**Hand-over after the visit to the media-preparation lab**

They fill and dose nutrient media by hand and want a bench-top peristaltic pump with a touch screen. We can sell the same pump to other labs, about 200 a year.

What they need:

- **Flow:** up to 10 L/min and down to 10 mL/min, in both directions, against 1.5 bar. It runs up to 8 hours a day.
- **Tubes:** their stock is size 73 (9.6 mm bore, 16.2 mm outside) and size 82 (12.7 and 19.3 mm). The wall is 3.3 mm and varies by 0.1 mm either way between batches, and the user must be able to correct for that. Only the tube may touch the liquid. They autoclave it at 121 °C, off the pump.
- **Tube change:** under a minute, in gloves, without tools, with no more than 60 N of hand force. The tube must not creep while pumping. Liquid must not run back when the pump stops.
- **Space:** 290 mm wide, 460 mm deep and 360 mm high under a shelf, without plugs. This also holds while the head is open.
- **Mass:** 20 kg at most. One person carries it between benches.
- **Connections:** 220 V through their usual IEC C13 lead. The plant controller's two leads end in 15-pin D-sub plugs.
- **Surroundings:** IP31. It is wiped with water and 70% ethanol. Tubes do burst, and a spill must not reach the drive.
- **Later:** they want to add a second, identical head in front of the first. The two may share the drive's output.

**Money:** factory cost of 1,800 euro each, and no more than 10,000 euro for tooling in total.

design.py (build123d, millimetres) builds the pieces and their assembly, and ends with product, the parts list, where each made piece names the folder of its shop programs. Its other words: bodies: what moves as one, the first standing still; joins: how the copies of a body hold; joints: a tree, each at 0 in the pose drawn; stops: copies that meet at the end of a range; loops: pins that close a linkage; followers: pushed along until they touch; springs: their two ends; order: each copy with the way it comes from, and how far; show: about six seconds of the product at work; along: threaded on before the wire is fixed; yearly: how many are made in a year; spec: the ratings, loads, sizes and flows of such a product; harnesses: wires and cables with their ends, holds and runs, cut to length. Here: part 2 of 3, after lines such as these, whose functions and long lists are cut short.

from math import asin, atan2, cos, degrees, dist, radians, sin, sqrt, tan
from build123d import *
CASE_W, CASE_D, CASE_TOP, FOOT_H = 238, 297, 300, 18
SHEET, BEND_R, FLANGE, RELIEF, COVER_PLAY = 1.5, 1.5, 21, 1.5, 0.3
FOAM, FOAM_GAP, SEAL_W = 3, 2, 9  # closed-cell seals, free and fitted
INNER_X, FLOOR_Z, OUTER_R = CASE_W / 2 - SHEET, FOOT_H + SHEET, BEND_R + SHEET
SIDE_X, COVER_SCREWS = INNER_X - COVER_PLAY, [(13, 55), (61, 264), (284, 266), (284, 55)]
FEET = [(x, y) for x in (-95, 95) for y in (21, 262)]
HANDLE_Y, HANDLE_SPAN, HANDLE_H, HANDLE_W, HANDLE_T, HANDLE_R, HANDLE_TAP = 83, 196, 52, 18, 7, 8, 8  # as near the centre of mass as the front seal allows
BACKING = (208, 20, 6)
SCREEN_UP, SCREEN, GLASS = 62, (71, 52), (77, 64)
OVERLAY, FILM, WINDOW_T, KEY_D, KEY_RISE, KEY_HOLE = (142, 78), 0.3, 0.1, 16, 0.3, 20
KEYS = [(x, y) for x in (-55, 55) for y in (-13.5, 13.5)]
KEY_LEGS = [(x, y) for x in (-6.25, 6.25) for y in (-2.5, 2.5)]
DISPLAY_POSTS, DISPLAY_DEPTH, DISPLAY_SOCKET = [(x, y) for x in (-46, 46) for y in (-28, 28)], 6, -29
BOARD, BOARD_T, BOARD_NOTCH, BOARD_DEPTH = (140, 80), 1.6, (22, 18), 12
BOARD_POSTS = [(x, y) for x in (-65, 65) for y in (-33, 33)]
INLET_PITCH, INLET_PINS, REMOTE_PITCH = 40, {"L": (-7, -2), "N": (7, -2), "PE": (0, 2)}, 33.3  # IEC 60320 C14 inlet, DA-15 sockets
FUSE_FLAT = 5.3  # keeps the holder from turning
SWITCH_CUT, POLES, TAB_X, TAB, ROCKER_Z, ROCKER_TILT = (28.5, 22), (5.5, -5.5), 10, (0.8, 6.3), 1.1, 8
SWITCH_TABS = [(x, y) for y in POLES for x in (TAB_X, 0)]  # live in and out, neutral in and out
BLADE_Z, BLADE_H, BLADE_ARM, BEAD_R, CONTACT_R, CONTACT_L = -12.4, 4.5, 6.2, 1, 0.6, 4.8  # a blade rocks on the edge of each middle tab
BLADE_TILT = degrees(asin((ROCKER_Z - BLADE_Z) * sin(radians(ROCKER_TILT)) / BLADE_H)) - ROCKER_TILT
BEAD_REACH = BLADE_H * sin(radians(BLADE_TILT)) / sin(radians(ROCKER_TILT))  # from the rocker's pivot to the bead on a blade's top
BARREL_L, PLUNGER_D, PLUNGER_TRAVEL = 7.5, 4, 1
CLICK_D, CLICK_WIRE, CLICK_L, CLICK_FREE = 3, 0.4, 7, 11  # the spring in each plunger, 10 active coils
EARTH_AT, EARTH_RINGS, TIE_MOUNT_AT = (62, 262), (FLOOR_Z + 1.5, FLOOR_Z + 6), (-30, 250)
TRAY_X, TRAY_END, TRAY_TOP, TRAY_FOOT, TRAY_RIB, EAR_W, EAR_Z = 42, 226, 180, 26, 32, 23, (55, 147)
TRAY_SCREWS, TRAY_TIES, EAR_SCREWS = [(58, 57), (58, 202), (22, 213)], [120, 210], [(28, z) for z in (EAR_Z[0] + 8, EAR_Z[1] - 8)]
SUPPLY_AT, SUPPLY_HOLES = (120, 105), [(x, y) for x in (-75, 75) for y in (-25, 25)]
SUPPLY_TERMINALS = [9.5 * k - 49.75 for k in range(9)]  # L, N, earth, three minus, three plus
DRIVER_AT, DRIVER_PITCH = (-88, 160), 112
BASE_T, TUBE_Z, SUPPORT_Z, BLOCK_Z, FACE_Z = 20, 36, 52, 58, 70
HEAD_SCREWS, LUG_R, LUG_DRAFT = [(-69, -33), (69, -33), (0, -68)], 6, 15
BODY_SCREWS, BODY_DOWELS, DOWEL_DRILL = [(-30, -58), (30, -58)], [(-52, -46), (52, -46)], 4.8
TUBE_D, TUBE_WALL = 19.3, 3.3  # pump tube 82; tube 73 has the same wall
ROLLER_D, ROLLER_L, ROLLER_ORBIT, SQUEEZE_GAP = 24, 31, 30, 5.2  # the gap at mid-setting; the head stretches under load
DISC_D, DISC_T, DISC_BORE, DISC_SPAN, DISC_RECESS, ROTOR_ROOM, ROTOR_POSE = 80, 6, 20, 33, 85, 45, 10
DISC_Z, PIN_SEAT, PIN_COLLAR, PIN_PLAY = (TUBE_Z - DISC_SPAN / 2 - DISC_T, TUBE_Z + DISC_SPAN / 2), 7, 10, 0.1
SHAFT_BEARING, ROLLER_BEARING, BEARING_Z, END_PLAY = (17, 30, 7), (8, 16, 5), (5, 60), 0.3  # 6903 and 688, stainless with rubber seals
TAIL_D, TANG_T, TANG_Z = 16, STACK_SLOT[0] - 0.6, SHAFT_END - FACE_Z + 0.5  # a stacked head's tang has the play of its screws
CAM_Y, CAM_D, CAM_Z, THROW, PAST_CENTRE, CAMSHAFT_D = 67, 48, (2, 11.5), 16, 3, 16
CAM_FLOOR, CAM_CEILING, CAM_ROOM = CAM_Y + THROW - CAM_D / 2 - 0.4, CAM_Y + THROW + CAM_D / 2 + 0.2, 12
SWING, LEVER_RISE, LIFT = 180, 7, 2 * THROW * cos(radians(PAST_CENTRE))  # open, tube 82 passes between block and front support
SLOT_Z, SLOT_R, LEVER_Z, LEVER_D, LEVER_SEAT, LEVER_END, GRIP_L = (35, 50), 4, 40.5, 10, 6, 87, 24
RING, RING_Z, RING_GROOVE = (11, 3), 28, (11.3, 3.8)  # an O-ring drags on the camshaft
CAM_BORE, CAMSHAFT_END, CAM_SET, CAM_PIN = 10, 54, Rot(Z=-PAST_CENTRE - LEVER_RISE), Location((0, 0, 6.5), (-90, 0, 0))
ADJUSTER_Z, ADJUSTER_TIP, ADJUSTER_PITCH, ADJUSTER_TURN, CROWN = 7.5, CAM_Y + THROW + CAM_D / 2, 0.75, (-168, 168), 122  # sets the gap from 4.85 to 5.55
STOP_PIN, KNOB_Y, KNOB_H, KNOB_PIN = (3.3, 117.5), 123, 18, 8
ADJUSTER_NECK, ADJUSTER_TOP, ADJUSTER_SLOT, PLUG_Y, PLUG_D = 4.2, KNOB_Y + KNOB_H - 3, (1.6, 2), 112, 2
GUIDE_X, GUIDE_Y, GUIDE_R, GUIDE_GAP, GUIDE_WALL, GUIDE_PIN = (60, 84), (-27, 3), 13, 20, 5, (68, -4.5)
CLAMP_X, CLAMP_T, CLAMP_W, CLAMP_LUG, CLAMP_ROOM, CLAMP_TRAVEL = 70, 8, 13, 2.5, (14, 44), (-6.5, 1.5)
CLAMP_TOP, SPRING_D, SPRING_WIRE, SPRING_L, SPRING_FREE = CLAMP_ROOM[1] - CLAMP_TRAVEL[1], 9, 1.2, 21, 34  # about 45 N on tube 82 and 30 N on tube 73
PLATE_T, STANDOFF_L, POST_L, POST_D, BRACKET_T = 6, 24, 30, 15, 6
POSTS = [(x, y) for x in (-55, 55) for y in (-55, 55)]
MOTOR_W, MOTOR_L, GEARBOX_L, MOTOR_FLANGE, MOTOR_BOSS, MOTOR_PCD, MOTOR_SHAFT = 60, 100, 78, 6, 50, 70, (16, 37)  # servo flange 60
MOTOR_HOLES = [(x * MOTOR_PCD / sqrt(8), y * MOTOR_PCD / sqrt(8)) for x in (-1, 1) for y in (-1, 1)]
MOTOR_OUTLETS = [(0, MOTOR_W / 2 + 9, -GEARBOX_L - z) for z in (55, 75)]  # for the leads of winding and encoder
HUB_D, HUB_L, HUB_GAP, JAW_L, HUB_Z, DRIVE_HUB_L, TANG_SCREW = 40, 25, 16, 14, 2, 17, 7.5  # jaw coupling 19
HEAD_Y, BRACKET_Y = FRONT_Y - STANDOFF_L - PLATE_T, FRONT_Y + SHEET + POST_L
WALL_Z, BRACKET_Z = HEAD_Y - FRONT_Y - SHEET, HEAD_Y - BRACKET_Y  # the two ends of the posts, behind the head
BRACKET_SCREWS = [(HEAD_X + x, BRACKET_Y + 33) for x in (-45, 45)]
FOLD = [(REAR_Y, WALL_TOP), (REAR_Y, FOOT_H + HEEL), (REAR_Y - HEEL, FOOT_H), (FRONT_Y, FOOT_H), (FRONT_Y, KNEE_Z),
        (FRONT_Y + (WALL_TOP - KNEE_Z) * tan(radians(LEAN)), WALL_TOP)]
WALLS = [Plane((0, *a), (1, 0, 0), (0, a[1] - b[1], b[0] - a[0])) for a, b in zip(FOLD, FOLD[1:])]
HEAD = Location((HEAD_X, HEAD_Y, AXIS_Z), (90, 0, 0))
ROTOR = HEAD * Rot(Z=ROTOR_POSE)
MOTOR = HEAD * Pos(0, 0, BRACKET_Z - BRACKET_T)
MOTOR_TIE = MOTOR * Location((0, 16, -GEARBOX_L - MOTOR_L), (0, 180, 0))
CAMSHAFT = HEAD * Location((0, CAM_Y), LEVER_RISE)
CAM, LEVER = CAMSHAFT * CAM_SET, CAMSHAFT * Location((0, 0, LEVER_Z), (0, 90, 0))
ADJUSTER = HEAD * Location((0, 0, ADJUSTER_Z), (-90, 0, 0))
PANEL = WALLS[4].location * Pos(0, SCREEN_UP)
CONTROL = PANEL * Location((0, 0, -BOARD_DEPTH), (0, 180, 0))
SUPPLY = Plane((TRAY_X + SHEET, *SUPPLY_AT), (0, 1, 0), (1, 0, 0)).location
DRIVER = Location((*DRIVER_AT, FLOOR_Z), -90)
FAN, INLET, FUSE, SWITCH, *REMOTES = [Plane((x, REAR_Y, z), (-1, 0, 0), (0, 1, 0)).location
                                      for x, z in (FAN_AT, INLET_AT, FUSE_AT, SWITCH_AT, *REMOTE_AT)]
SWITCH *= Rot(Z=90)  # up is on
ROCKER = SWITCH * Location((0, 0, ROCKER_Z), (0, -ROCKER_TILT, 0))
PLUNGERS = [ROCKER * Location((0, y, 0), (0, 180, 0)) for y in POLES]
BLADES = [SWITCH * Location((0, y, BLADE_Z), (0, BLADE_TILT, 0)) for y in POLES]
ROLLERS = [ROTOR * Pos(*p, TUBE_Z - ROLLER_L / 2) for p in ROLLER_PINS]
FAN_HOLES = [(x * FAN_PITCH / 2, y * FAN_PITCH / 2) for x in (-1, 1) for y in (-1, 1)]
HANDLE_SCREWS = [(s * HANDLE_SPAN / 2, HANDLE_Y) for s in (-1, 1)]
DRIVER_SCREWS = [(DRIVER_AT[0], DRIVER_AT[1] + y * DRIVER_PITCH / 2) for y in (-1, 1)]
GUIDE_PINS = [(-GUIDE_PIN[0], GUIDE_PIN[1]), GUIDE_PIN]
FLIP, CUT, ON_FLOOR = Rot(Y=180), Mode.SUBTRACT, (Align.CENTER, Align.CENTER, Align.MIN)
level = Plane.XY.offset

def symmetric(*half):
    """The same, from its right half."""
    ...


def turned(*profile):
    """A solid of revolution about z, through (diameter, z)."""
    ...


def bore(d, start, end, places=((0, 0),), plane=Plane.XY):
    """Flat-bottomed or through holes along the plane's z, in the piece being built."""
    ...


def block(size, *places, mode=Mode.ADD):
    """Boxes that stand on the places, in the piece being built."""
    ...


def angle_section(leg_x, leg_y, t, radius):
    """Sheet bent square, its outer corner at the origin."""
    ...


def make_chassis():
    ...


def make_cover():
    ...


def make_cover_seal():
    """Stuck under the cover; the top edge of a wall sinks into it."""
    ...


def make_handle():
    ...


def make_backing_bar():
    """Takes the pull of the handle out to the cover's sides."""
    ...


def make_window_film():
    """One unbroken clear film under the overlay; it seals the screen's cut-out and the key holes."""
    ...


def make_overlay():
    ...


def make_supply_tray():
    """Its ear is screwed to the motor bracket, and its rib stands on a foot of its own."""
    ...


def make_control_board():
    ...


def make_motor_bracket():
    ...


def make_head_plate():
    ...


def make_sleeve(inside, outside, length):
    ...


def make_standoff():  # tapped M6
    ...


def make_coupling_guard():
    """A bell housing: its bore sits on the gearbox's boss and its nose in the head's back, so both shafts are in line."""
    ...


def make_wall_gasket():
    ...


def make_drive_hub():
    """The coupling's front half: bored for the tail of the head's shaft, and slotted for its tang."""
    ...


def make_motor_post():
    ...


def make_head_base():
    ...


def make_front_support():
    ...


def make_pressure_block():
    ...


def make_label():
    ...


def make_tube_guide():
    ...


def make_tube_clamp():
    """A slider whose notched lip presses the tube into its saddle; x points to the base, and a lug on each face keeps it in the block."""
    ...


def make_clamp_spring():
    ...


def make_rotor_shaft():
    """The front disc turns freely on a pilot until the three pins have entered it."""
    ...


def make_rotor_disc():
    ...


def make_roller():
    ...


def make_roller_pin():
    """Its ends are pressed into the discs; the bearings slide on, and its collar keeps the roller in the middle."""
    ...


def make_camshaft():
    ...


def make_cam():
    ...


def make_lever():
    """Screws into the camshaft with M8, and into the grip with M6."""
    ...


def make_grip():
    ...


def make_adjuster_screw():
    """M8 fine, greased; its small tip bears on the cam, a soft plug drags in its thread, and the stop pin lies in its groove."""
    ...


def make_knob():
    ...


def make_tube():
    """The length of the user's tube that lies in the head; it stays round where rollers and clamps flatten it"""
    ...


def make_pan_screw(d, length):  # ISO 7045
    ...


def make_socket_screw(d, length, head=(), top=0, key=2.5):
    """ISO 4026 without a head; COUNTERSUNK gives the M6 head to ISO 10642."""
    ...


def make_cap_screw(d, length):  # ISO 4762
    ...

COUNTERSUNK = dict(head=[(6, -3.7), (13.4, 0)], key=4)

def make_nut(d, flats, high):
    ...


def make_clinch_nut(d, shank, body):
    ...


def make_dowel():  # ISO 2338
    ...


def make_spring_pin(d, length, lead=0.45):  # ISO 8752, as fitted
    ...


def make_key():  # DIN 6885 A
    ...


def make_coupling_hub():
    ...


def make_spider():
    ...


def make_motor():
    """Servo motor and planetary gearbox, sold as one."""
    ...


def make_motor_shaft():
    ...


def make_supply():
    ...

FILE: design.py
def make_driver():
    with BuildPart() as driver:
        block((DRIVER_PITCH + 10, 34, 3), (0, 0))
        block((DRIVER_PITCH - 12, 34, 66), (0, 0))
        block((30, 12, 76), (-33, 0), (0, 0), (33, 0))  # terminals: supply and motor, signals, encoder
        bore(4.5, 0, 3, [(-DRIVER_PITCH / 2, 0), (DRIVER_PITCH / 2, 0)])
    return driver.part


def make_display():
    with BuildPart() as display:
        block((*GLASS, DISPLAY_DEPTH - 0.1), (0, 0, -DISPLAY_DEPTH))
        block((100, 66, 1.6), (0, 0, -DISPLAY_DEPTH - 1.6))
        block((12, 4.5, 6), (0, DISPLAY_SOCKET, -DISPLAY_DEPTH - 7.6))
        bore(3.4, -10, 0, DISPLAY_POSTS)
    return display.part


def make_key_switch():
    with BuildPart() as switch:
        block((12, 12, 3.5), (0, 0))
        block((0.6, 1, 4.8), *[(*p, -3.5) for p in KEY_LEGS])
        bore(7, 2.4, 3.5)
    return switch.part


def make_fan_frame():
    with BuildPart() as frame:
        with BuildSketch(level(0), level(21)):
            RectangleRounded(92, 92, 4)
        extrude(amount=4)
        Cylinder(45.8, 25, align=ON_FLOOR)
        bore(88.2, 0, 25)
        bore(4.3, 0, 25, FAN_HOLES)
        block((90, 4.2, 3), Rot(Z=0), Rot(Z=90))
        Cylinder(18.5, 3, align=ON_FLOOR)
    return frame.part


def make_fan_rotor():
    with BuildPart() as rotor:
        with Locations((0, 0, 14)):
            Cylinder(18.5, 21.2)
            with PolarLocations(29, 7):
                Box(27, 20, 1.2, rotation=(40, 0, 0))
    return rotor.part


def make_fan_guard():
    with BuildPart() as guard:
        with BuildSketch():
            for r in range(45, 8, -6):
                Circle(r)
                Circle(r - 1.6, mode=CUT)
            with PolarLocations(0, 2, 45, 180):
                Rectangle(dist(FAN_HOLES[0], FAN_HOLES[3]), 1.6)
            with Locations(*FAN_HOLES):
                Circle(4.5)
                Circle(2.25, mode=CUT)
        extrude(amount=1.6)
    return guard.part


def make_inlet():
    with BuildPart() as inlet:
        with BuildSketch():
            add(symmetric((15.5, -12, 2), (26.8, 0, 5), (15.5, 12, 2)))
        extrude(amount=3)
        with BuildSketch():
            RectangleRounded(27.1, 19.6, 2.3)
        extrude(amount=-16)
        with BuildSketch(level(3)):
            add(symmetric((12.3, -8.3), (12.3, 3.3), (7.3, 8.3)))
        extrude(amount=-16.5, mode=CUT)
        block((2, 4, 12.5), *[(*p, -14) for p in INLET_PINS.values()])
        block((2, 4, 15.5), (*INLET_PINS["PE"], -14))  # earth makes first
        block((0.8, 4.8, 8), *[(*p, -24) for p in INLET_PINS.values()])
        with Locations((-INLET_PITCH / 2, 0, 3), (INLET_PITCH / 2, 0, 3)):
            Hole(1.7)
    return inlet.part


def make_remote_socket():
    with BuildPart() as socket:
        block((39.2, 12.5, 3), (0, 0, -SHEET - 3))
        with BuildSketch(level(-10)):
            add(symmetric((11, -4, 2), (12.4, 4, 2)))
        extrude(amount=14.5)
        bore(1.1, 0, 5, [(1.37 * k, 1.42 if k % 2 else -1.42) for k in range(-7, 8)])
        bore(3, -10, 0, [(-REMOTE_PITCH / 2, 0), (REMOTE_PITCH / 2, 0)])
    return socket.part


def make_screwlock():
    """A D-sub plug's 4-40 UNC jackscrew goes into it."""
    with BuildPart() as post:
        add(make_nut(2.85, 4.75, 4.5))
        add(turned((0, -6), (3, -6), (3, 0.5), (0, 0.5)))
    return post.part


def make_fuse_holder():
    with BuildPart() as holder:
        add(turned((0, -28), (10, -28), (10, -10), (12, -10), (12, 0), (15, 0), (15, 3), (12, 3), (11, 11), (0, 11)))
        block((0.5, 4.8, 8), (-3.5, 0, -36), (3.5, 0, -36))
        block((2, 12, 10), (FUSE_FLAT + 1, 0, -10), mode=CUT)
    return holder.part


def make_switch_housing():
    """A chamber for each pole: its blade lies on the floor when off, and under the bent end of the outer tab when on."""
    (long, wide), swing = SWITCH_CUT, BLADE_ARM * sin(radians(BLADE_TILT)) + CONTACT_R
    with BuildPart() as housing:
        with BuildSketch():
            RectangleRounded(31, 25, 1)
        extrude(amount=2.2)
        chamfer(housing.edges().group_by(Axis.Z)[-1], 0.5)
        block((long - 0.3, wide - 0.3, 17), (0, 0, -17))
        with BuildSketch(Plane.XZ):  # snap wedges
            add(symmetric((long / 2 - 0.2, -11.05), (long / 2 + 0.55, -3.4), (long / 2 - 0.2, -0.8)))
        extrude(amount=0.22 * wide, both=True)
        block((long - 2.3, wide - 1.7, 9), (0, 0, -5.6), mode=CUT)
        block((long - 2.3, TAB[1] + 0.4, 12), *[(0, y, BLADE_Z - swing) for y in POLES], mode=CUT)
        with BuildSketch(*[Plane.XZ.offset(y) for y in POLES]):  # the inner ends of the tabs
            with Locations((0, BLADE_Z - swing / 2)):
                SlotCenterToCenter(swing, TAB[0], rotation=90)
            with Locations(Location((TAB_X + TAB[0] / 2, BLADE_Z + swing + TAB[0]), 180)):
                add(angle_section(CONTACT_L, 2 * swing + TAB[0], TAB[0], TAB[0] / 2))
        extrude(amount=TAB[1] / 2, both=True)
        bore(1.3, -10.6, 10.6, [(0, ROCKER_Z)], Plane.XZ)
        block((*TAB, 9), *[(*p, -26) for p in SWITCH_TABS])
        bore(1.8, -1, 11, [(y, -22.4) for _, y in SWITCH_TABS[::2]], Plane.YZ)
    return housing.part


def make_rocker():
    r, top, slope = SWITCH_CUT[0] / 2 - 1.3, 1.4, tan(radians(ROCKER_TILT))
    off_face, on_face = (Plane(Location((s * 0.55 * r, 0, top + 0.55 * r * slope), (0, -s * ROCKER_TILT, 0))) for s in (-1, 1))
    with BuildPart() as rocker:
        with BuildSketch(Plane.XZ):
            add(symmetric((r, -2), (r, top + r * slope), (0, top)))
            Circle(r, mode=Mode.INTERSECT)
        extrude(amount=10, both=True)
        Cylinder(0.6, 21.1, rotation=(90, 0, 0))
        with BuildSketch(on_face):
            Rectangle(0.4 * r, 0.6)
        with BuildSketch(off_face):
            Circle(0.2 * r)
            Circle(0.2 * r - 0.5, mode=CUT)
        extrude(amount=-0.2, mode=CUT)
        with Locations(*[Pos(0, y) * FLIP for y in POLES]):  # barrels for the plungers
            Cylinder(PLUNGER_D / 2 + 1, BARREL_L, align=ON_FLOOR)
            bore(PLUNGER_D, 0, BARREL_L)
    return rocker.part


def make_rocker_plunger():
    """A cup round its spring, with z from the rocker's pivot; a greased socket across its end bears on the blade's bead."""
    d, pocket, rim, tip = PLUNGER_D - 0.1, CLICK_D + 0.1, PLUNGER_TRAVEL, BEAD_REACH + 0.4
    with BuildPart() as plunger:
        add(turned((0, CLICK_L), (pocket, CLICK_L), (pocket, rim), (d, rim), (d, tip - 0.3), (d - 0.6, tip), (0, tip)))
        bore(2 * BEAD_R + 0.04, -d, d, [(0, BEAD_REACH)], Plane.XZ)
    return plunger.part


def make_rocker_spring():
    return make_sleeve(CLICK_D - 2 * CLICK_WIRE, CLICK_D, CLICK_L)


def make_contact_blade():
    """The plunger carries its bead over dead centre, and the spring throws it to the other side."""
    with BuildPart() as blade:
        with BuildSketch(Plane.XZ):
            add(symmetric((1.4, -CONTACT_R), (0.4, BLADE_H)))
            with Locations((BLADE_ARM / 2, 0)):
                SlotCenterToCenter(BLADE_ARM, 2 * CONTACT_R)
            with Locations((0, BLADE_H)):
                Circle(BEAD_R)
            add(symmetric(((TAB[0] + 1) * tan(radians(30)), -1), (0, TAB[0], TAB[0] / 2)), mode=CUT)  # the notch that it rocks on
        extrude(amount=TAB[1] / 2, both=True)
    return blade.part


def make_tie_mount():
    with BuildPart() as mount:
        block((19, 19, 1.5), (0, 0))
        block((9, 5, 5), (0, 0))
        block((5, 5, 2), (0, 0, 1.5), mode=CUT)
    return mount.part


def on(frame, places, z=0, turn=Location()):
    return [frame * Pos(x, y, z) * turn for x, y in places]


if __name__ == "__main__":
    m3x6, m3x8, m5x8, m5x10 = (make_pan_screw(*size) for size in ((3, 6), (3, 8), (5, 8), (5, 10)))
    m4x5, m4x6, m4x8, m4x14 = (make_pan_screw(4, length) for length in (5, 6, 8, 14))
    m4x10, m5x20, m6x16, m6x50, m6x80 = (make_cap_screw(*size) for size in ((4, 10), (5, 20), (6, 16), (6, 50), (6, 80)))
    clinch4, nut4, dowel = make_clinch_nut(4, 5.4, 7.9), make_nut(4, 7, 3.2), make_dowel()
    bench, lock_nut4 = Location(), nut4 + turned((4, 3.2), (6.6, 3.2), (5.6, 5), (4, 5))
    sides = [Location((s * SIDE_X, y, z), (0, s * 90, 0)) for s in (-1, 1) for y, z in COVER_SCREWS]
    drive_hub, motor_hub = ROTOR * Pos(0, 0, HUB_Z) * FLIP, ROTOR * Pos(0, 0, HUB_Z - DRIVE_HUB_L - HUB_GAP - HUB_L)
    ear = Plane.XZ.offset(-BRACKET_Y).location
    roller_bearings = [r * Pos(0, 0, z) for r in ROLLERS for z in (0, ROLLER_L - ROLLER_BEARING[2])]
    assembly = Compound(children=[
        bench * make_chassis(),  # Chassis-1
        bench * make_cover(),  # Cover-1
        *[p * Pos(0, 0, -SHEET) * FLIP * clinch4 for p in sides],  # Cover nut
        *[p * Pos(0, 0, COVER_PLAY + SHEET) * m4x6 for p in sides],  # Cover screw
        *[Pos(0, y - 2) * make_cover_seal() for y, _ in (FOLD[-1], FOLD[0])],  # Cover seal
        Pos(0, HANDLE_Y, CASE_TOP) * make_handle(),  # Handle-1
        Pos(0, HANDLE_Y, CASE_TOP - SHEET) * FLIP * make_backing_bar(),  # Backing bar-1
        *[p * m4x14 for p in on(bench, HANDLE_SCREWS, CASE_TOP - SHEET - BACKING[2], FLIP)],  # Handle screw
        *[p * turned((11, 0), (23, 0), (25, 1.5), (30, FOOT_H), (5.3, FOOT_H), (5.3, FOOT_H - 5), (11, FOOT_H - 5)) for p in on(bench, FEET)],  # Foot
        *[p * make_clinch_nut(5, 6.4, 8.7) for p in on(bench, FEET, FLOOR_Z)],  # Foot nut
        *[p * m5x10 for p in on(bench, FEET, FOOT_H - 5, FLIP)],  # Foot screw
        PANEL * make_window_film(),  # Window film-1
        PANEL * Pos(0, 0, WINDOW_T) * make_overlay(),  # Key overlay-1
        PANEL * make_display(),  # Display-1
        *[p * make_sleeve(3, 4.2, DISPLAY_DEPTH) for p in on(PANEL, DISPLAY_POSTS, 0, FLIP)],  # Display standoff
        *[p * m3x6 for p in on(PANEL, DISPLAY_POSTS, -DISPLAY_DEPTH - 1.6, FLIP)],  # Display screw
        CONTROL * make_control_board(),  # Control board-1
        *[p * make_sleeve(3, 4.2, BOARD_DEPTH) for p in on(PANEL, BOARD_POSTS, 0, FLIP)],  # Board standoff
        *[p * m3x6 for p in on(CONTROL, BOARD_POSTS, BOARD_T)],  # Board screw
        *[p * make_key_switch() for p in on(PANEL, KEYS, -BOARD_DEPTH)],  # Key switch
        *[p * turned((0, 2.7), (6.8, 2.7), (6.8, 12), (0, 12)) for p in on(PANEL, KEYS, -BOARD_DEPTH)],  # Key button
        bench * make_supply_tray(),  # Supply tray-1
        *[p * clinch4 for p in on(bench, TRAY_SCREWS, FLOOR_Z + SHEET) + on(ear, EAR_SCREWS, SHEET)],  # Tray nut
        *[p * m4x10 for p in on(ear, EAR_SCREWS, -BRACKET_T, FLIP)],  # Ear screw
        *[p * m4x6 for p in on(bench, TRAY_SCREWS, FOOT_H, FLIP)],  # Tray screw
        SUPPLY * make_supply(),  # Power supply-1
        *[p * m4x5 for p in on(SUPPLY, SUPPLY_HOLES, -SHEET, FLIP)],  # Supply screw
        DRIVER * make_driver(),  # Servo drive-1
        *[p * clinch4 for p in on(bench, DRIVER_SCREWS, FOOT_H, FLIP)],  # Driver nut
        *[p * m4x8 for p in on(bench, DRIVER_SCREWS, FLOOR_Z + 3)],  # Driver screw
        FAN * Pos(0, 0, -SHEET) * FLIP * make_fan_frame(),  # Fan frame-1
        FAN * Pos(0, 0, -SHEET) * FLIP * make_fan_rotor(),  # Fan rotor-1
        FAN * make_fan_guard(),  # Fan guard-1
        *[p * m4x14 for p in on(FAN, FAN_HOLES, 1.6)],  # Fan screw
        *[p * lock_nut4 for p in on(FAN, FAN_HOLES, -SHEET - 4, FLIP)],  # Fan nut
        INLET * make_inlet(),  # Mains inlet-1
        *[INLET * Pos(s * INLET_PITCH / 2, 0, 3) * m3x8 for s in (-1, 1)],  # Inlet screw
        *[INLET * Pos(s * INLET_PITCH / 2, 0, -SHEET) * FLIP * make_nut(3, 5.5, 2.4) for s in (-1, 1)],  # Inlet nut
        FUSE * make_fuse_holder(),  # Fuse holder-1
        FUSE * Pos(0, 0, -SHEET) * FLIP * make_nut(12, 15, 3),  # Fuse holder nut-1
        SWITCH * make_switch_housing(),  # Mains switch-1
        ROCKER * make_rocker(),  # Rocker-1
        *[p * make_rocker_spring() for p in PLUNGERS],  # Rocker spring
        *[p * make_rocker_plunger() for p in PLUNGERS],  # Rocker plunger
        *[p * make_contact_blade() for p in BLADES],  # Contact blade
        *[p * make_remote_socket() for p in REMOTES],  # Remote socket
        *[p * Pos(s * REMOTE_PITCH / 2, 0) * make_screwlock() for p in REMOTES for s in (-1, 1)],  # Socket screw
        Pos(*EARTH_AT, FLOOR_Z) * turned((0, 0), (5.5, 0), (5.5, 1), (4, 1), (4, 12), (0, 12)),  # Earth stud-1
        *[Pos(*EARTH_AT, z - 0.5) * make_sleeve(4.3, 8, 0.5) for z in EARTH_RINGS],  # Earth washer
        *[Pos(*EARTH_AT, z + 0.8) * nut4 for z in EARTH_RINGS],  # Earth nut
        *[p * make_tie_mount() for p in (Pos(*TIE_MOUNT_AT, FLOOR_Z), MOTOR_TIE)],  # Tie mount
        bench * make_motor_bracket(),  # Motor bracket-1
        *[p * m5x8 for p in on(bench, BRACKET_SCREWS, FOOT_H, FLIP)],  # Bracket screw
        MOTOR * make_motor(),  # Motor-1
        MOTOR * Rot(Z=ROTOR_POSE) * make_motor_shaft(),  # Motor shaft-1
        *[p * m5x20 for p in on(MOTOR, MOTOR_HOLES, -MOTOR_FLANGE, FLIP)],  # Motor screw
        *[p * make_motor_post() for p in on(MOTOR, POSTS, BRACKET_T)],  # Motor post
        *[p * m6x50 for p in on(MOTOR, POSTS, 0, FLIP)],  # Post screw
        *[p * make_standoff() for p in on(HEAD, POSTS, -PLATE_T - STANDOFF_L)],  # Standoff
        HEAD * make_coupling_guard(),  # Coupling guard-1
        HEAD * Pos(0, 0, WALL_Z - FOAM_GAP) * make_wall_gasket(),  # Wall gasket-1
        HEAD * make_head_plate(),  # Head plate-1
        *[p * make_socket_screw(6, 16, **COUNTERSUNK) for p in on(HEAD, POSTS)],  # Plate screw
        motor_hub * make_coupling_hub(),  # Coupling hub-1
        motor_hub * make_spider(),  # Spider-1
        motor_hub * Pos(0, 0, 12) * make_key(),  # Shaft key-1
        motor_hub * Location((0, 20, 12), (-90, 0, 0)) * make_socket_screw(5, 10),  # Key set screw-1
        motor_hub * Location((18, 0, 12), (0, 90, 0)) * make_socket_screw(5, 10),  # Shaft set screw-1
        drive_hub * make_drive_hub(),  # Drive hub-1
        *[drive_hub * Location((s * (TANG_T / 2 + 16), 0, TANG_SCREW), (0, s * 90, 0)) * make_socket_screw(5, 16) for s in (-1, 1)],  # Tang set screw
        HEAD * make_head_base(),  # Head base-1
        HEAD * make_front_support(),  # Front support-1
        *[p * dowel for p in on(HEAD, BODY_DOWELS, TUBE_Z - 10) + on(HEAD, GUIDE_PINS, BASE_T - 12)],  # Dowel
        *[p * m6x16 for p in on(HEAD, BODY_SCREWS, TUBE_Z - 6, FLIP)],  # Body screw
        *[p * make_sleeve(6.4, 12, 1.6) for p in on(HEAD, HEAD_SCREWS, FACE_Z)],  # Head washer
        *[p * m6x80 for p in on(HEAD, HEAD_SCREWS, FACE_Z + 1.6)],  # Head screw
        *[HEAD * Location((s * GUIDE_X[0], 0, TUBE_Z), (0, s * 90, 0)) * make_tube_guide() for s in (-1, 1)],  # Tube guide
        ROTOR * make_rotor_shaft(),  # Rotor shaft-1
        *[ROTOR * Pos(0, 0, z) * make_sleeve(17, 21.2, 7) for z in BEARING_Z],  # Shaft bearing inner
        *[ROTOR * Pos(0, 0, z) * make_sleeve(21.3, 30, 7) for z in BEARING_Z],  # Shaft bearing outer
        *[ROTOR * Pos(0, 0, z) * make_rotor_disc() for z in DISC_Z],  # Rotor disc
        *[p * make_roller() for p in ROLLERS],  # Roller
        *[p * Pos(0, 0, ROLLER_L / 2) * make_roller_pin() for p in ROLLERS],  # Roller pin
        *[p * make_sleeve(8, 10.6, 5) for p in roller_bearings],  # Roller bearing inner
        *[p * make_sleeve(10.7, 16, 5) for p in roller_bearings],  # Roller bearing outer
        HEAD * make_pressure_block(),  # Pressure block-1
        HEAD * Pos(0, 0, BLOCK_Z) * make_label(),  # Label-1
        *[HEAD * Location((x, 0, TUBE_Z), (0, 90, 0)) * make_tube_clamp() for x in (-CLAMP_X, CLAMP_X)],  # Tube clamp
        *[HEAD * Location((x, CLAMP_ROOM[1], TUBE_Z), (90, 0, 0)) * make_clamp_spring() for x in (-CLAMP_X, CLAMP_X)],  # Clamp spring
        CAMSHAFT * make_camshaft(),  # Camshaft-1
        CAMSHAFT * Pos(0, 0, RING_Z) * Torus(sum(RING) / 2, RING[1] / 2),  # Friction ring-1
        CAM * make_cam(),  # Cam-1
        CAM * CAM_PIN * Location((0, 0, 12.5), 90) * make_spring_pin(3, 20, 0.6),  # Cam pin-1
        LEVER * make_lever(),  # Lever-1
        LEVER * Pos(0, 0, LEVER_END) * make_grip(),  # Grip-1
        ADJUSTER * make_adjuster_screw(),  # Adjuster screw-1
        ADJUSTER * Location((0, 0, PLUG_Y), (0, 90, 0)) * Cylinder(PLUG_D / 2, 8.8),  # Friction plug-1
        ADJUSTER * make_knob(),  # Knob-1
        ADJUSTER * Location((5, 0, KNOB_Y + KNOB_PIN), (0, 90, 0)) * make_spring_pin(2, 10),  # Knob pin-1
        HEAD * Pos(*STOP_PIN, 14.5) * make_spring_pin(2, 14),  # Stop pin-1
        HEAD * Pos(0, 0, TUBE_Z) * make_tube(),  # Tube-1
    ])


def each(piece, last, first=1):
    return [f"{piece}-{k}" for k in range(first, last + 1)]


def made(name, material, finish, **more):
    return {name: {"folder": name.lower().replace(" ", "_"), "material": material, "finish": finish, **more}}


def bought(name, material, finish, grams, **more):
    return {"bought": name, "material": material, "finish": finish, "grams": grams, **more}


def thread(male, d, pitch, start, end):
    return {"male": male, "d": d, "pitch": pitch, "from": start, "to": end}


def at(frame, *point):
    return [round(v, 3) for v in (frame * Pos(*point)).position]


def put(copies, way=None, travel=30, then=None):
    """A step of the order; then is a second move, out through the open case."""
    moves = {"path": [[v * travel for v in way], then]} if then else {"from": way, "travel": travel} if way else {}
    return {"put": [copies] if isinstance(copies, str) else copies, **moves}


def joint(name, kind, parent, place, axis, **more):
    return {"name": name, "type": kind, "on": parent, "moves": name, "at": place, "axis": axis, **more}


def end(copy, kind, place, out, **more):
    return {"on": copy, "by": kind, "at": place, "out": out, **more}


def header(ref):
    return {"board": "Control board-1", "ref": ref}


def supply_forks(*terminals):
    places = [at(SUPPLY, 99, SUPPLY_TERMINALS[k], 19.5) for k in terminals]
    return end("Power supply-1", "fork", [sum(v) / len(v) for v in zip(*places)], REAR, row=RIGHT, pins={str(k): p for k, p in enumerate(places, 1)})


def drive_terminals(x):
    return end("Servo drive-1", "ferrule", at(DRIVER, x, 0, 76), UP, row=FRONT, pitch=5)


def solder_cups(socket, *pins):
    frame = REMOTES[socket - 1]
    return end(f"Remote socket-{socket}", "solder", at(frame, 0, 0, -10), FRONT, row=RIGHT, pins={str(k): at(frame, 2.74 * (4.5 - k), 1.42, -10) for k in pins})


def tab(copy, frame, *point, width=4.8):
    return end(copy, f"spade {width}", at(frame, *point), FRONT)


def wires(a, b, nets, size, amps, colours="red black", first=1):
    """Pin 1 to the first pin, and so on."""
    return [[net, f"{a}.{1 + k}", f"{b}.{first + k}", f"{size} {colour}", amps] for k, (net, colour) in enumerate(zip(nets.split(), colours.split()))]


def lead(name, a, b, cores, *via, **more):
    """A harness of one run."""
    return {"name": name, "after": "Tray screw-2", "ends": {"a": a, "b": b}, "runs": [["a", *via, "b"]], "wires": wires("a", "b", *cores), **more}


def act(name, moved, stroke, grip, place, by, curve, source="worked"):
    return {"act": name, "joint": moved, "from": stroke[0], "to": stroke[1], "grip": grip, "at": place, "hold": "Chassis-1", "by": by, "curve": curve, "source": source}


UP, DOWN, RIGHT, LEFT, FRONT, REAR = (0, 0, 1), (0, 0, -1), (1, 0, 0), (-1, 0, 0), (0, -1, 0), (0, 1, 0)
OUTSIDE, INSIDE = tuple(WALLS[4].z_dir), tuple(-WALLS[4].z_dir)
S304, S303, ALLOY, ACETAL, BRUSHED, BRIGHT = "stainless steel 304", "stainless steel 303", "aluminium 6061-T6", "acetal (POM)", "brushed stainless steel", "stainless steel"
S630 = "stainless steel 17-4PH"  # bar is bought aged to H1150, and cut as sold
MOTOR_NAME = "brushless servo gearmotor, flange 60, 48 V 400 W, planetary 5:1, with encoder: 6.1 N m at 600 rpm"
FAN_NAME = "axial fan 92 x 92 x 25, 12 V, 87 m3/h"
KEY_NAME = "tactile switch 12 x 12 x 12, through-hole, 2.6 N"
SWITCH_NAME = ("rectangular rocker switch 31 x 25, cut-out 28.5 x 22, 2-pole, 16 A, 5 N, "
               f"each pole with a compression spring, wire {CLICK_WIRE}, free length {CLICK_FREE} mm, 1.48 N/mm")
SWITCH_INSIDE = [*each("Rocker spring", 2), *each("Rocker plunger", 2), *each("Contact blade", 2)]
STANDARD = {
    "ISO7045 M3x6": ["Display screw", "Board screw"], "ISO7045 M3x8": ["Inlet screw"], "ISO7045 M4x5": ["Supply screw"],
    "ISO7045 M4x6": ["Cover screw", "Tray screw"], "ISO7045 M4x8": ["Driver screw"], "ISO7045 M4x14": ["Fan screw", "Handle screw"],
    "ISO7045 M5x8": ["Bracket screw"], "ISO7045 M5x10": ["Foot screw"], "ISO10642 M6x16": ["Plate screw"],
    "ISO4762 M4x10": ["Ear screw"], "ISO4762 M5x20": ["Motor screw"], "ISO4762 M6x16": ["Body screw"], "ISO4762 M6x50": ["Post screw"],
    "ISO4762 M6x80": ["Head screw"], "ISO4026 M5x10": ["Key set screw", "Shaft set screw"], "ISO4026 M5x16": ["Tang set screw"],
    "ISO4032 M3": ["Inlet nut"], "ISO4032 M4": ["Earth nut"], "ISO10511 M4": ["Fan nut"],
    "CLINCH M4": ["Cover nut", "Tray nut", "Driver nut"], "CLINCH M5": ["Foot nut"],  # nuts and standoffs of the hardened grade for stainless sheet
    "STANDOFF M3x6": ["Display standoff"], "STANDOFF M3x12": ["Board standoff"], "ISO2338 5x16": ["Dowel"], "ISO7089 M6": ["Head washer"],
    "BEARING 6903": ["Shaft bearing inner", "Shaft bearing outer"], "BEARING 688": ["Roller bearing inner", "Roller bearing outer"]}
LIVE, EARTH = (("1 mm2", 3, colour) for colour in ("brown", "green-yellow"))
INLET_TABS = {pin: tab("Mains inlet-1", INLET, *p, -18) for pin, p in INLET_PINS.items()}
LIVE_IN, LIVE_OUT, NEUTRAL_IN, NEUTRAL_OUT = (tab("Mains switch-1", SWITCH, *p, -18.5, width=6.3) for p in SWITCH_TABS)
HARNESSES = [
    lead("Inlet to fuse", INLET_TABS["L"], tab("Fuse holder-1", FUSE, -3.5, 0, -30), ("L", *LIVE), 80),
    lead("Fuse to switch", tab("Fuse holder-1", FUSE, 3.5, 0, -30), LIVE_IN, ("L_fused", *LIVE), 125),
    {"name": "Switch loom", "after": "Tray screw-2",
     "ends": {"inlet": INLET_TABS["N"], "neutral in": NEUTRAL_IN, "neutral": NEUTRAL_OUT, "live": LIVE_OUT, "supply": supply_forks(0, 1)},
     "holds": {"tie": {"tie": "Tie mount-1", "at": [*TIE_MOUNT_AT, FLOOR_Z + 7.5], "along": RIGHT}},
     "runs": [["live", 85, "tie"], ["neutral", 85, "tie"], ["neutral in", 95, "tie"], ["tie", 120, "supply"], ["tie", 150, "inlet"]],
     "wires": [["N", "inlet.1", "neutral in.1", "1 mm2 blue", 3], ["N_switched", "neutral.1", "supply.2", "1 mm2 blue", 3],
               ["L_switched", "live.1", "supply.1", "1 mm2 brown", 3]]},
    lead("Inlet earth", INLET_TABS["PE"], end("Earth stud-1", "ring M4", [*EARTH_AT, EARTH_RINGS[0]], RIGHT), ("PE", *EARTH), 80, after="Earth washer-1"),
    lead("Supply earth", end("Earth stud-1", "ring M4", [*EARTH_AT, EARTH_RINGS[1]], FRONT), supply_forks(2), ("PE", *EARTH), 62),
    lead("Motor leads", end("Motor-1", "lead", at(MOTOR, *MOTOR_OUTLETS[0]), UP), drive_terminals(-28), ("U V W", "AWG16", 7.5, "red white black"), 100),
    {"name": "Encoder cable", "after": "Tray screw-2", "runs": [["motor", 160, "drive"]],
     "ends": {"motor": end("Motor-1", "lead", at(MOTOR, *MOTOR_OUTLETS[1]), UP), "drive": drive_terminals(33)},
     "cables": [{"kind": "4x0.25 screened cable", "d": 5.3, "from": "motor", "to": "drive", "cores": [
         [net, str(k), str(k), colour, 0.1] for k, (net, colour) in enumerate(zip(("ENC_5V", "ENC_0V", "DATA+", "DATA-"), ("red", "black", "blue", "white")), 1)]}]},
    lead("Display cable", header("J6"), end("Display-1", "JST PH 4", at(PANEL, 0, DISPLAY_SOCKET, -DISPLAY_DEPTH - 7.6), INSIDE, row=RIGHT),
         ("+5V LCD_TX LCD_RX GND", "AWG26", 0.2, "red yellow green black"), 55),
    {"name": "Control", "after": "Tray screw-2",
     "ends": {**{ref: header(ref) for ref in ("J1", "J2", "J3", "J4", "J5")}, "dc": supply_forks(7, 6, 5, 4),
              "power": drive_terminals(-40.5), "step": drive_terminals(0),
              "fan": end("Fan frame-1", "lead", at(FAN, -45.8, 0, -14), RIGHT),
              "remote": solder_cups(1, 1, 2, 3, 4, 5), "bus": solder_cups(2, 6, 7, 8)},  # a plug in the wrong socket meets only empty pins
     "holds": {**{name: {"tie": "Supply tray-1", "at": [TRAY_X + SHEET / 2, y, TRAY_TOP + 4], "along": REAR} for name, y in zip(("front", "rear"), TRAY_TIES)},
               "fork": {"at": [50, 246, 135], "along": UP}, "motor": {"tie": "Tie mount-2", "at": at(MOTOR_TIE, 0, 0, 8.5), "along": LEFT}},
     "runs": [["J1", 105, "front"], ["J2", 110, "front"], ["J3", 110, "front"], ["J4", 120, "front"], ["J5", 135, "front"],
              {"via": ["front", 95, "rear"], "cover": "spiral"}, ["rear", 85, "fan"], ["rear", 90, "remote"], ["rear", 110, "bus"],
              ["rear", 70, "fork"], ["fork", 41, "dc"], ["fork", 90, "motor"], ["motor", 90, "power"], ["motor", 125, "step"]],
     "wires": [["V48_IN", "dc.1", "J1.1", "AWG22 red", 0.3], ["GND", "dc.4", "J1.2", "AWG22 black", 0.3],
               ["V48_IN", "dc.2", "power.1", "AWG16 red", 7], ["GND", "dc.3", "power.2", "AWG16 black", 7],
               *wires("J2", "fan", "+12V GND", "AWG26", 0.2), *wires("J3", "step", "+5V STEP DIR ENA ALARM GND", "AWG24", 0.03, "red yellow green white orange black"),
               *wires("J4", "remote", "START REVERSE FOOT SPEED GND", "AWG24", 0.02, "white yellow green violet black"),
               *wires("J5", "bus", "RS485_A RS485_B GND", "AWG24", 0.06, "orange grey black", first=6)]}]

product = {
    "name": "Touchscreen peristaltic pump with lever-loaded head",
    "yearly": 200,

    "pieces": {
        **made("Chassis", S304, BRUSHED), **made("Cover", S304, BRUSHED), **made("Supply tray", S304, BRIGHT), **made("Handle", S304, BRIGHT),
        **made("Key overlay", "PET", "black plastic", flexible=True), **made("Label", "PET", "black plastic"), **made("Control board", "FR4", "green"),
        **made("Motor bracket", "mild steel S235", "zinc steel"), **made("Head plate", S304, BRIGHT), **made("Backing bar", S304, BRIGHT),
        **made("Standoff", S303, BRIGHT), **made("Motor post", ALLOY, "aluminium"), **made("Coupling guard", ALLOY, "aluminium"),
        **made("Head base", ALLOY, "chrome", threads=[thread(False, 8, ADJUSTER_PITCH, (0, CROWN, ADJUSTER_Z), (0, CAM_CEILING, ADJUSTER_Z))]),
        **made("Front support", ALLOY, "chrome"), **made("Pressure block", ALLOY, "chrome"),
        **made("Tube guide", ACETAL, "black plastic"), **made("Tube clamp", ACETAL, "black plastic"), **made("Clamp spring", "stainless spring steel 301", BRIGHT),
        **made("Rotor shaft", S630, BRIGHT), **made("Rotor disc", S303, BRIGHT), **made("Roller", S304, BRIGHT), **made("Roller pin", S630, BRIGHT),
        **made("Camshaft", S630, BRIGHT, threads=[thread(False, 8, 1.25, (LEVER_SEAT, 0, LEVER_Z), (-8, 0, LEVER_Z))]),
        **made("Cam", "stainless steel 420", BRIGHT),
        **made("Lever", S630, BRIGHT, threads=[thread(True, 8, 1.25, (0, 0, LEVER_SEAT - 2.5), (0, 0, LEVER_SEAT - 12)),
                                               thread(True, 6, 1, (0, 0, LEVER_END + 2), (0, 0, LEVER_END + 14))]),
        **made("Grip", ACETAL, "black plastic", threads=[thread(False, 6, 1, (0, 0, 0), (0, 0, 16))]),
        **made("Adjuster screw", S630, BRIGHT, threads=[thread(True, 8, ADJUSTER_PITCH, (0, 0, KNOB_Y), (0, 0, ADJUSTER_TIP))]), **made("Knob", S303, BRIGHT),
        **made("Drive hub", ALLOY, "aluminium"), **made("Window film", "PET", "clear", flexible=True), **made("Wall gasket", "foam", "black rubber"),
        **{piece: {"bought": name, "finish": BRIGHT} for name, pieces in STANDARD.items() for piece in pieces},
        "Tube": bought("silicone pump tube 82, 12.7 x 19.3", "silicone", "clear", 40, tube=TUBE_D),
        "Cam pin": bought("slotted spring pin ISO 8752 3 x 20, heavy duty, 6.32 kN", "spring steel", "steel", 0.66, flexible=True),
        "Knob pin": bought("stainless slotted spring pin ISO 8752 2 x 10", "stainless spring steel 301", BRIGHT, 0.15, flexible=True),
        "Stop pin": bought("stainless slotted spring pin ISO 8752 2 x 14", "stainless spring steel 301", BRIGHT, 0.2, flexible=True),
        "Friction plug": bought("polyurethane round cord 2 mm, 90 Shore A, cut 8.8 long", "polyurethane rubber", "red plastic", 0.03),
        "Friction ring": {"bought": "ORING 11x3", "material": "NBR rubber", "finish": "black rubber"},
        "Shaft key": bought("round-ended key 5 x 5 x 20 to DIN 6885", "steel C45", "steel", 3.7),
        "Coupling hub": bought("jaw coupling hub 19, bore 16, 17 N m", "steel", "steel", 220,
                               threads=[thread(False, 5, 0.8, (20, 0, 12), (8, 0, 12)), thread(False, 5, 0.8, (0, 20, 12), (0, 10.3, 12))]),
        "Spider": bought("jaw coupling spider 19, 98 Shore A", "polyurethane rubber", "red plastic", 9.6),
        "Motor": bought(MOTOR_NAME, "laminated steel", "black paint", 2430), "Motor shaft": bought(MOTOR_NAME, "steel C45", "ground steel", 68),
        "Power supply": bought("enclosed power supply 48 V 480 W, 10 A, 215 x 115 x 50", "aluminium", "aluminium", 950,
                               threads=[thread(False, 4, 0.7, (*p, 0), (*p, 4)) for p in SUPPLY_HOLES]),
        "Servo drive": bought("enclosed servo drive 48 V 10 A, step and direction inputs, alarm output", "aluminium", "black paint", 300),
        "Display": bought("3.5 inch backlit colour LCD touch display module, serial, 5 V 1 W", "glass", "#e4ecf8 plastic", 60),
        "Key switch": bought(KEY_NAME, "pa6", "black plastic", 0.85), "Key button": bought(KEY_NAME, "pom", "grey plastic", 0.44),
        "Fan frame": bought(FAN_NAME, "pbt, glass-filled", "black plastic", 50), "Fan rotor": bought(FAN_NAME, "pbt, glass-filled", "dark grey plastic", 34),
        "Fan guard": bought("wire finger guard for a 92 mm fan", "steel", "chrome", 25),
        "Mains inlet": bought("IEC appliance inlet C14, 10 A, screwed, 4.8 mm tabs", "pa6", "black plastic", 12),
        "Fuse holder": bought("panel fuse holder with screw cap and fuse 5 x 20, T 4 A 250 V", "bakelite", "black plastic", 8,
                              threads=[thread(True, 12, 1, (0, 0, 0), (0, 0, -10))]),
        "Fuse holder nut": bought("panel nut M12 x 1", "pa6", "black plastic", 0.4, threads=[thread(False, 12, 1, (0, 0, 0), (0, 0, 3))]),
        "Mains switch": bought(SWITCH_NAME, "pa66", "black plastic", 8.8), "Rocker": bought(SWITCH_NAME, "pa66", "black plastic", 3.6),
        "Rocker plunger": bought(SWITCH_NAME, "pa66", "white plastic", 0.05), "Rocker spring": bought(SWITCH_NAME, "spring steel", "steel", 0.1),
        "Contact blade": bought(SWITCH_NAME, "brass", "silver", 0.9),
        "Remote socket": bought("D-sub socket DA-15, solder cups, M3 inserts", "steel", "zinc steel", 9,
                                threads=[thread(False, 3, 0.5, (s * REMOTE_PITCH / 2, 0, -SHEET), (s * REMOTE_PITCH / 2, 0, -SHEET - 3)) for s in (-1, 1)]),
        "Socket screw": bought("D-sub female screwlock 4-40 UNC, 4.5 high, with a stud 6 long", "brass", "nickel", 0.8, threads=[thread(True, 3, 0.5, (0, 0, 0), (0, 0, -6))]),
        "Earth stud": bought("stainless weld stud ISO 13918 PT M4 x 12", S304, BRIGHT, 1.3, threads=[thread(True, 4, 0.7, (0, 0, 2), (0, 0, 12))]),
        "Cover seal": bought("self-adhesive closed-cell EPDM foam tape 9 x 3, cut 250 long", "foam", "black rubber", 0.9),
        "Earth washer": bought("toothed lock washer DIN 6798 A M4", S304, BRIGHT, 0.15),
        "Tie mount": bought("self-adhesive cable tie mount 19 x 19", "pa66", "white plastic", 0.8),
        "Foot": bought("rubber foot 30 x 18 with steel washer, screw hole M5", "rubber", "black rubber", 12)},
    "bodies": {
        "frame": ["Chassis-1"],
        "rotor": ["Rotor shaft-1", "Motor shaft-1", "Spider-1", "Coupling hub-1", "Drive hub-1", "Shaft key-1", "Key set screw-1", "Shaft set screw-1",
                  *each("Tang set screw", 2), *each("Shaft bearing inner", 2), *each("Rotor disc", 2), *each("Roller pin", 3), *each("Roller bearing inner", 6)],
        **{f"roller {k}": [f"Roller-{k}", *each("Roller bearing outer", 2 * k, 2 * k - 1)] for k in (1, 2, 3)},
        "block": ["Pressure block-1", "Label-1", *each("Clamp spring", 2)],
        "lever": ["Camshaft-1", "Friction ring-1", "Cam-1", "Cam pin-1", "Lever-1", "Grip-1"],
        **{f"clamp {k}": [f"Tube clamp-{k}"] for k in (1, 2)},
        "adjuster": ["Adjuster screw-1", "Friction plug-1", "Knob-1", "Knob pin-1"],
        **{f"key {k}": [f"Key button-{k}"] for k in (1, 2, 3, 4)},
        **{f"plunger {k}": [f"Rocker plunger-{k}"] for k in (1, 2)}, **{f"blade {k}": [f"Contact blade-{k}"] for k in (1, 2)},
        "rocker": ["Rocker-1", *each("Rocker spring", 2)], "fan": ["Fan rotor-1"]},
    "joins": [  # set screws, motor screws and the lever's M8 also take thread lock
        *[[c, "Chassis-1", "press"] for c in [*each("Cover nut", 8), *each("Foot nut", 4), *each("Driver nut", 2), *each("Display standoff", 4),
                                              *each("Board standoff", 4)]],  # these and the tray's nuts clinch themselves into the sheet
        *[[c, "Supply tray-1", "press"] for c in each("Tray nut", 5)], ["Earth stud-1", "Chassis-1", "weld"],
        *[[c, "Control board-1", "solder"] for c in each("Key switch", 4)],
        *[["Window film-1", c, "glue"] for c in ("Chassis-1", "Display-1", "Key overlay-1")], *[[c, "Cover-1", "glue"] for c in each("Cover seal", 2)],
        ["Tie mount-1", "Chassis-1", "glue"], ["Tie mount-2", "Motor-1", "glue"], ["Label-1", "Pressure block-1", "glue"], ["Mains switch-1", "Chassis-1", "snap"],
        *[["Tube-1", c, "rests"] for c in each("Tube guide", 2)],  # the sprung clamps press it into the saddles
        *[[c, "Head base-1", "press"] for c in [*each("Dowel", 4), "Stop pin-1"]],
        *[[c, "Rotor shaft-1", "press"] for c in each("Rotor disc", 2) + each("Shaft bearing inner", 2)],
        *[[pin, disc, "press"] for pin in each("Roller pin", 3) for disc in each("Rotor disc", 2)],
        *[[f"Roller bearing outer-{k}", f"Roller-{(k + 1) // 2}", "press"] for k in range(1, 7)],
        ["Cam pin-1", "Cam-1", "press"], ["Cam pin-1", "Camshaft-1", "press"], ["Friction plug-1", "Adjuster screw-1", "press"],
        ["Knob pin-1", "Knob-1", "press"], ["Knob pin-1", "Adjuster screw-1", "press"]],
    "joints": [
        joint("rotor", "hinge", "frame", at(HEAD, 0, 0, 0), FRONT),
        *[joint(f"roller {k}", "hinge", "rotor", at(p, 0, 0, 0), FRONT) for k, p in enumerate(ROLLERS, 1)],
        joint("block", "slide", "frame", at(HEAD, 0, CAM_Y, BASE_T), UP, range=[LIFT / 2 - THROW, LIFT]),
        joint("lever", "hinge", "block", at(LEVER, 0, 0, 0), FRONT, range=[0, SWING], holds_by=["Friction ring-1", "Pressure block-1"]),  # shut, it lies past dead centre
        *[joint(f"clamp {k}", "slide", "block", at(HEAD, x, 20, TUBE_Z), UP, range=CLAMP_TRAVEL) for k, x in ((1, -CLAMP_X), (2, CLAMP_X))],
        joint("adjuster", "screw", "frame", at(ADJUSTER, 0, 0, CROWN), UP, pitch=ADJUSTER_PITCH, range=ADJUSTER_TURN,
              holds_by=["Friction plug-1", "Head base-1"]),  # cam and block follow it, by 0.35 each way
        *[joint(f"key {k}", "slide", "frame", at(PANEL, *p), INSIDE, range=[0, 0.3]) for k, p in enumerate(KEYS, 1)],
        joint("rocker", "hinge", "frame", at(ROCKER, 0, 0, 0), RIGHT, range=[0, 2 * ROCKER_TILT]),
        *[joint(f"plunger {k}", "slide", "rocker", at(p, 0, 0, CLICK_L), tuple(Plane(ROCKER).z_dir), range=[0, PLUNGER_TRAVEL]) for k, p in enumerate(PLUNGERS, 1)],
        *[joint(f"blade {k}", "hinge", "frame", at(p, 0, 0, 0), LEFT, range=[0, 2 * BLADE_TILT]) for k, p in enumerate(BLADES, 1)],
        joint("fan", "hinge", "frame", at(FAN, 0, 0, -10), REAR)],
    "loops": [{"type": "slot", "between": ["frame", "lever"], "along": RIGHT, "axis": FRONT, "at": at(CAM, 0, THROW, ADJUSTER_Z)},  # the cam in its recess
              *[{"between": [f"plunger {k}", f"blade {k}"], "axis": RIGHT, "at": at(p, 0, 0, BLADE_H)} for k, p in enumerate(BLADES, 1)]],  # each bead in its socket
    "followers": [{"joint": f"clamp {k}", "between": [f"Tube clamp-{k}", "Tube-1"], "toward": -1} for k in (1, 2)],
    "stops": [*[{"joint": "lever", "at": a, "between": ["Lever-1", "Pressure block-1"]} for a in (0, SWING)],
              *[{"joint": "adjuster", "at": a, "between": ["Adjuster screw-1", "Stop pin-1"]} for a in ADJUSTER_TURN],
              *[{"joint": f"clamp {k}", "at": a, "between": [f"Tube clamp-{k}", "Pressure block-1"]} for k in (1, 2) for a in CLAMP_TRAVEL],
              *[{"joint": f"blade {k}", "at": a, "between": [f"Contact blade-{k}", "Mains switch-1"]} for k in (1, 2) for a in (0, 2 * BLADE_TILT)]],
    "springs": [*[{"copy": f"Clamp spring-{k}", "from": ["block", at(HEAD, x, CLAMP_ROOM[1], TUBE_Z)],
                   "to": [f"clamp {k}", at(HEAD, x, CLAMP_ROOM[1] - SPRING_L, TUBE_Z)]} for k, x in ((1, -CLAMP_X), (2, CLAMP_X))],
                *[{"copy": f"Rocker spring-{k}", "from": ["rocker", at(p, 0, 0, 0)], "to": [f"plunger {k}", at(p, 0, 0, CLICK_L)]} for k, p in enumerate(PLUNGERS, 1)]],
    "order": [
        put("Chassis-1"), put("Earth stud-1", UP), *[put(f"Foot nut-{k}", UP, 20, (0, 150 - y, 400)) for k, (_, y) in enumerate(FEET, 1)],
        *[put(f"Cover nut-{k}", RIGHT if k < 5 else LEFT, 20, (0, 150 - y, 400 - z)) for k, (y, z) in enumerate(2 * COVER_SCREWS, 1)],
        put(each("Driver nut", 2), DOWN), put(each("Display standoff", 4) + each("Board standoff", 4), OUTSIDE),
        put(each("Foot", 4), DOWN), put(each("Foot screw", 4), DOWN),
        put("Display-1", INSIDE), put(each("Display screw", 4), INSIDE),
        {"group": "board", "steps": [put("Control board-1"), *[put([f"Key switch-{k}", f"Key button-{k}"], OUTSIDE) for k in (1, 2, 3, 4)]]},
        put("@board", INSIDE), put(each("Board screw", 4), INSIDE), put("Window film-1", OUTSIDE), put("Key overlay-1", OUTSIDE),
        put(["Mains inlet-1", "Fuse holder-1"], REAR, 50), put(["Mains switch-1", "Rocker-1", *SWITCH_INSIDE], REAR), put(each("Inlet screw", 2), REAR),
        put([*each("Inlet nut", 2), "Fuse holder nut-1", *each("Remote socket", 2)], FRONT, 50), put(each("Socket screw", 4), REAR),
        put(["Fan frame-1", "Fan rotor-1"], UP, 160), put("Fan guard-1", REAR), put(each("Fan screw", 4), REAR),
        {"put": ["Fan nut-1", "Fan nut-3"], "path": [(0, -8, 0), (0, 0, -20), (0, -80, 0), (0, 0, 200)]}, put(["Fan nut-2", "Fan nut-4"], FRONT, 8, (0, 0, 70)),
        {"group": "motor", "steps": [
            put(["Motor-1", "Motor shaft-1"]), put("Shaft key-1", FRONT), put("Coupling hub-1", FRONT), put("Key set screw-1", tuple(Plane(ROTOR).y_dir)),
            put("Shaft set screw-1", tuple(Plane(ROTOR).x_dir)), put("Spider-1", FRONT), put("Motor bracket-1", FRONT, 100), put("Coupling guard-1", FRONT, 60),
            *[put(f"Motor screw-{k}", REAR, 25, (x, 0, y)) for k, (x, y) in enumerate(MOTOR_HOLES, 1)],
            put("Wall gasket-1", FRONT, 40), put(each("Post screw", 4), REAR, 60), put(each("Motor post", 4), FRONT, 50)]},
        {"put": ["@motor"], "path": [(0, 54, 0), (0, 0, 23), (-220, 0, 0)]}, put(each("Standoff", 4), FRONT), put(each("Bracket screw", 2), DOWN),
        put("Head plate-1", FRONT), put(each("Plate screw", 4), FRONT), put("Tie mount-2", REAR, 10, (0, 0, 200)),
        put(["Servo drive-1", "Tie mount-1", "Earth washer-1"], UP), put(each("Driver screw", 2), UP), put("Earth nut-1", UP),
        {"group": "supply", "steps": [put("Supply tray-1"), put(each("Tray nut", 3), UP), put(each("Tray nut", 5, 4), FRONT),
                                      put("Power supply-1", RIGHT), put(each("Supply screw", 4), LEFT)]},
        {"put": ["@supply"], "path": [(19, 0, 0), (0, 18, 0), (0, 0, 24), (100, 0, 0)]}, put(each("Ear screw", 2), REAR, 120, (0, 0, 250)),
        put(each("Tray screw", 3), DOWN), put("Earth washer-2", UP, 25, (100, 0, 0)), put("Earth nut-2", UP, 25, (100, 0, 0)),
        {"group": "cover", "steps": [put("Cover-1"), put("Handle-1", UP), put("Backing bar-1", DOWN), put(each("Handle screw", 2), DOWN),
                                     put(each("Cover seal", 2), DOWN)]},
        put("@cover", UP, 300), put(each("Cover screw", 4), LEFT), put(each("Cover screw", 8, 5), RIGHT),
        *[{"group": f"roller {k}", "steps": [
            put(f"Roller-{k}"), put([f"Roller bearing inner-{2 * k - 1}", f"Roller bearing outer-{2 * k - 1}"], REAR), put(f"Roller pin-{k}", FRONT, 50),
            put([f"Roller bearing inner-{2 * k}", f"Roller bearing outer-{2 * k}"], FRONT)]} for k in (1, 2, 3)],
        {"group": "rotor", "steps": [
            put("Rotor shaft-1"), put("Rotor disc-1", REAR, 60), *[put(f"@roller {k}", FRONT, 70) for k in (1, 2, 3)], put("Rotor disc-2", FRONT),
            put(["Shaft bearing inner-1", "Shaft bearing outer-1"], REAR, 50), put(["Shaft bearing inner-2", "Shaft bearing outer-2"], FRONT)]},
        *[{"group": f"clamp {k}", "steps": [put(f"Tube clamp-{k}"), put(f"Clamp spring-{k}", UP)]} for k in (1, 2)],
        {"group": "block", "steps": [put("Pressure block-1"), put("Label-1", FRONT), put("@clamp 1", REAR, 40), put("@clamp 2", REAR, 40)]},
        {"group": "cam", "steps": [put("Camshaft-1"), put("Friction ring-1", REAR), put("Cam-1", REAR), put("Cam pin-1", tuple(-Plane(CAM * CAM_PIN).z_dir))]},
        {"group": "adjuster", "steps": [put("Adjuster screw-1"), put("Friction plug-1", RIGHT), put("Knob-1", UP), put("Knob pin-1", RIGHT)]},
        {"group": "head", "steps": [
            put("Head base-1"), put(each("Dowel", 4), FRONT), put(each("Tube guide", 2), FRONT), put("@rotor", FRONT, 80), put("Front support-1", FRONT, 40),
            put(each("Body screw", 2), REAR, 50), put("Tube-1", UP, 150),  # the user lays it in last, with the block up
            put("@block", UP, 140), put("@cam", REAR, 60), *[put(c, tuple(Plane(LEVER).z_dir), 100) for c in ("Lever-1", "Grip-1")],
            put("@adjuster", UP), put("Stop pin-1", REAR), put("Drive hub-1", REAR),
            put("Tang set screw-1", tuple(Plane(ROTOR).x_dir)), put("Tang set screw-2", tuple(-Plane(ROTOR).x_dir))]},
        put("@head", FRONT, 60), put(each("Head washer", 3), FRONT), put(each("Head screw", 3), FRONT, 90)],
    "harnesses": HARNESSES,
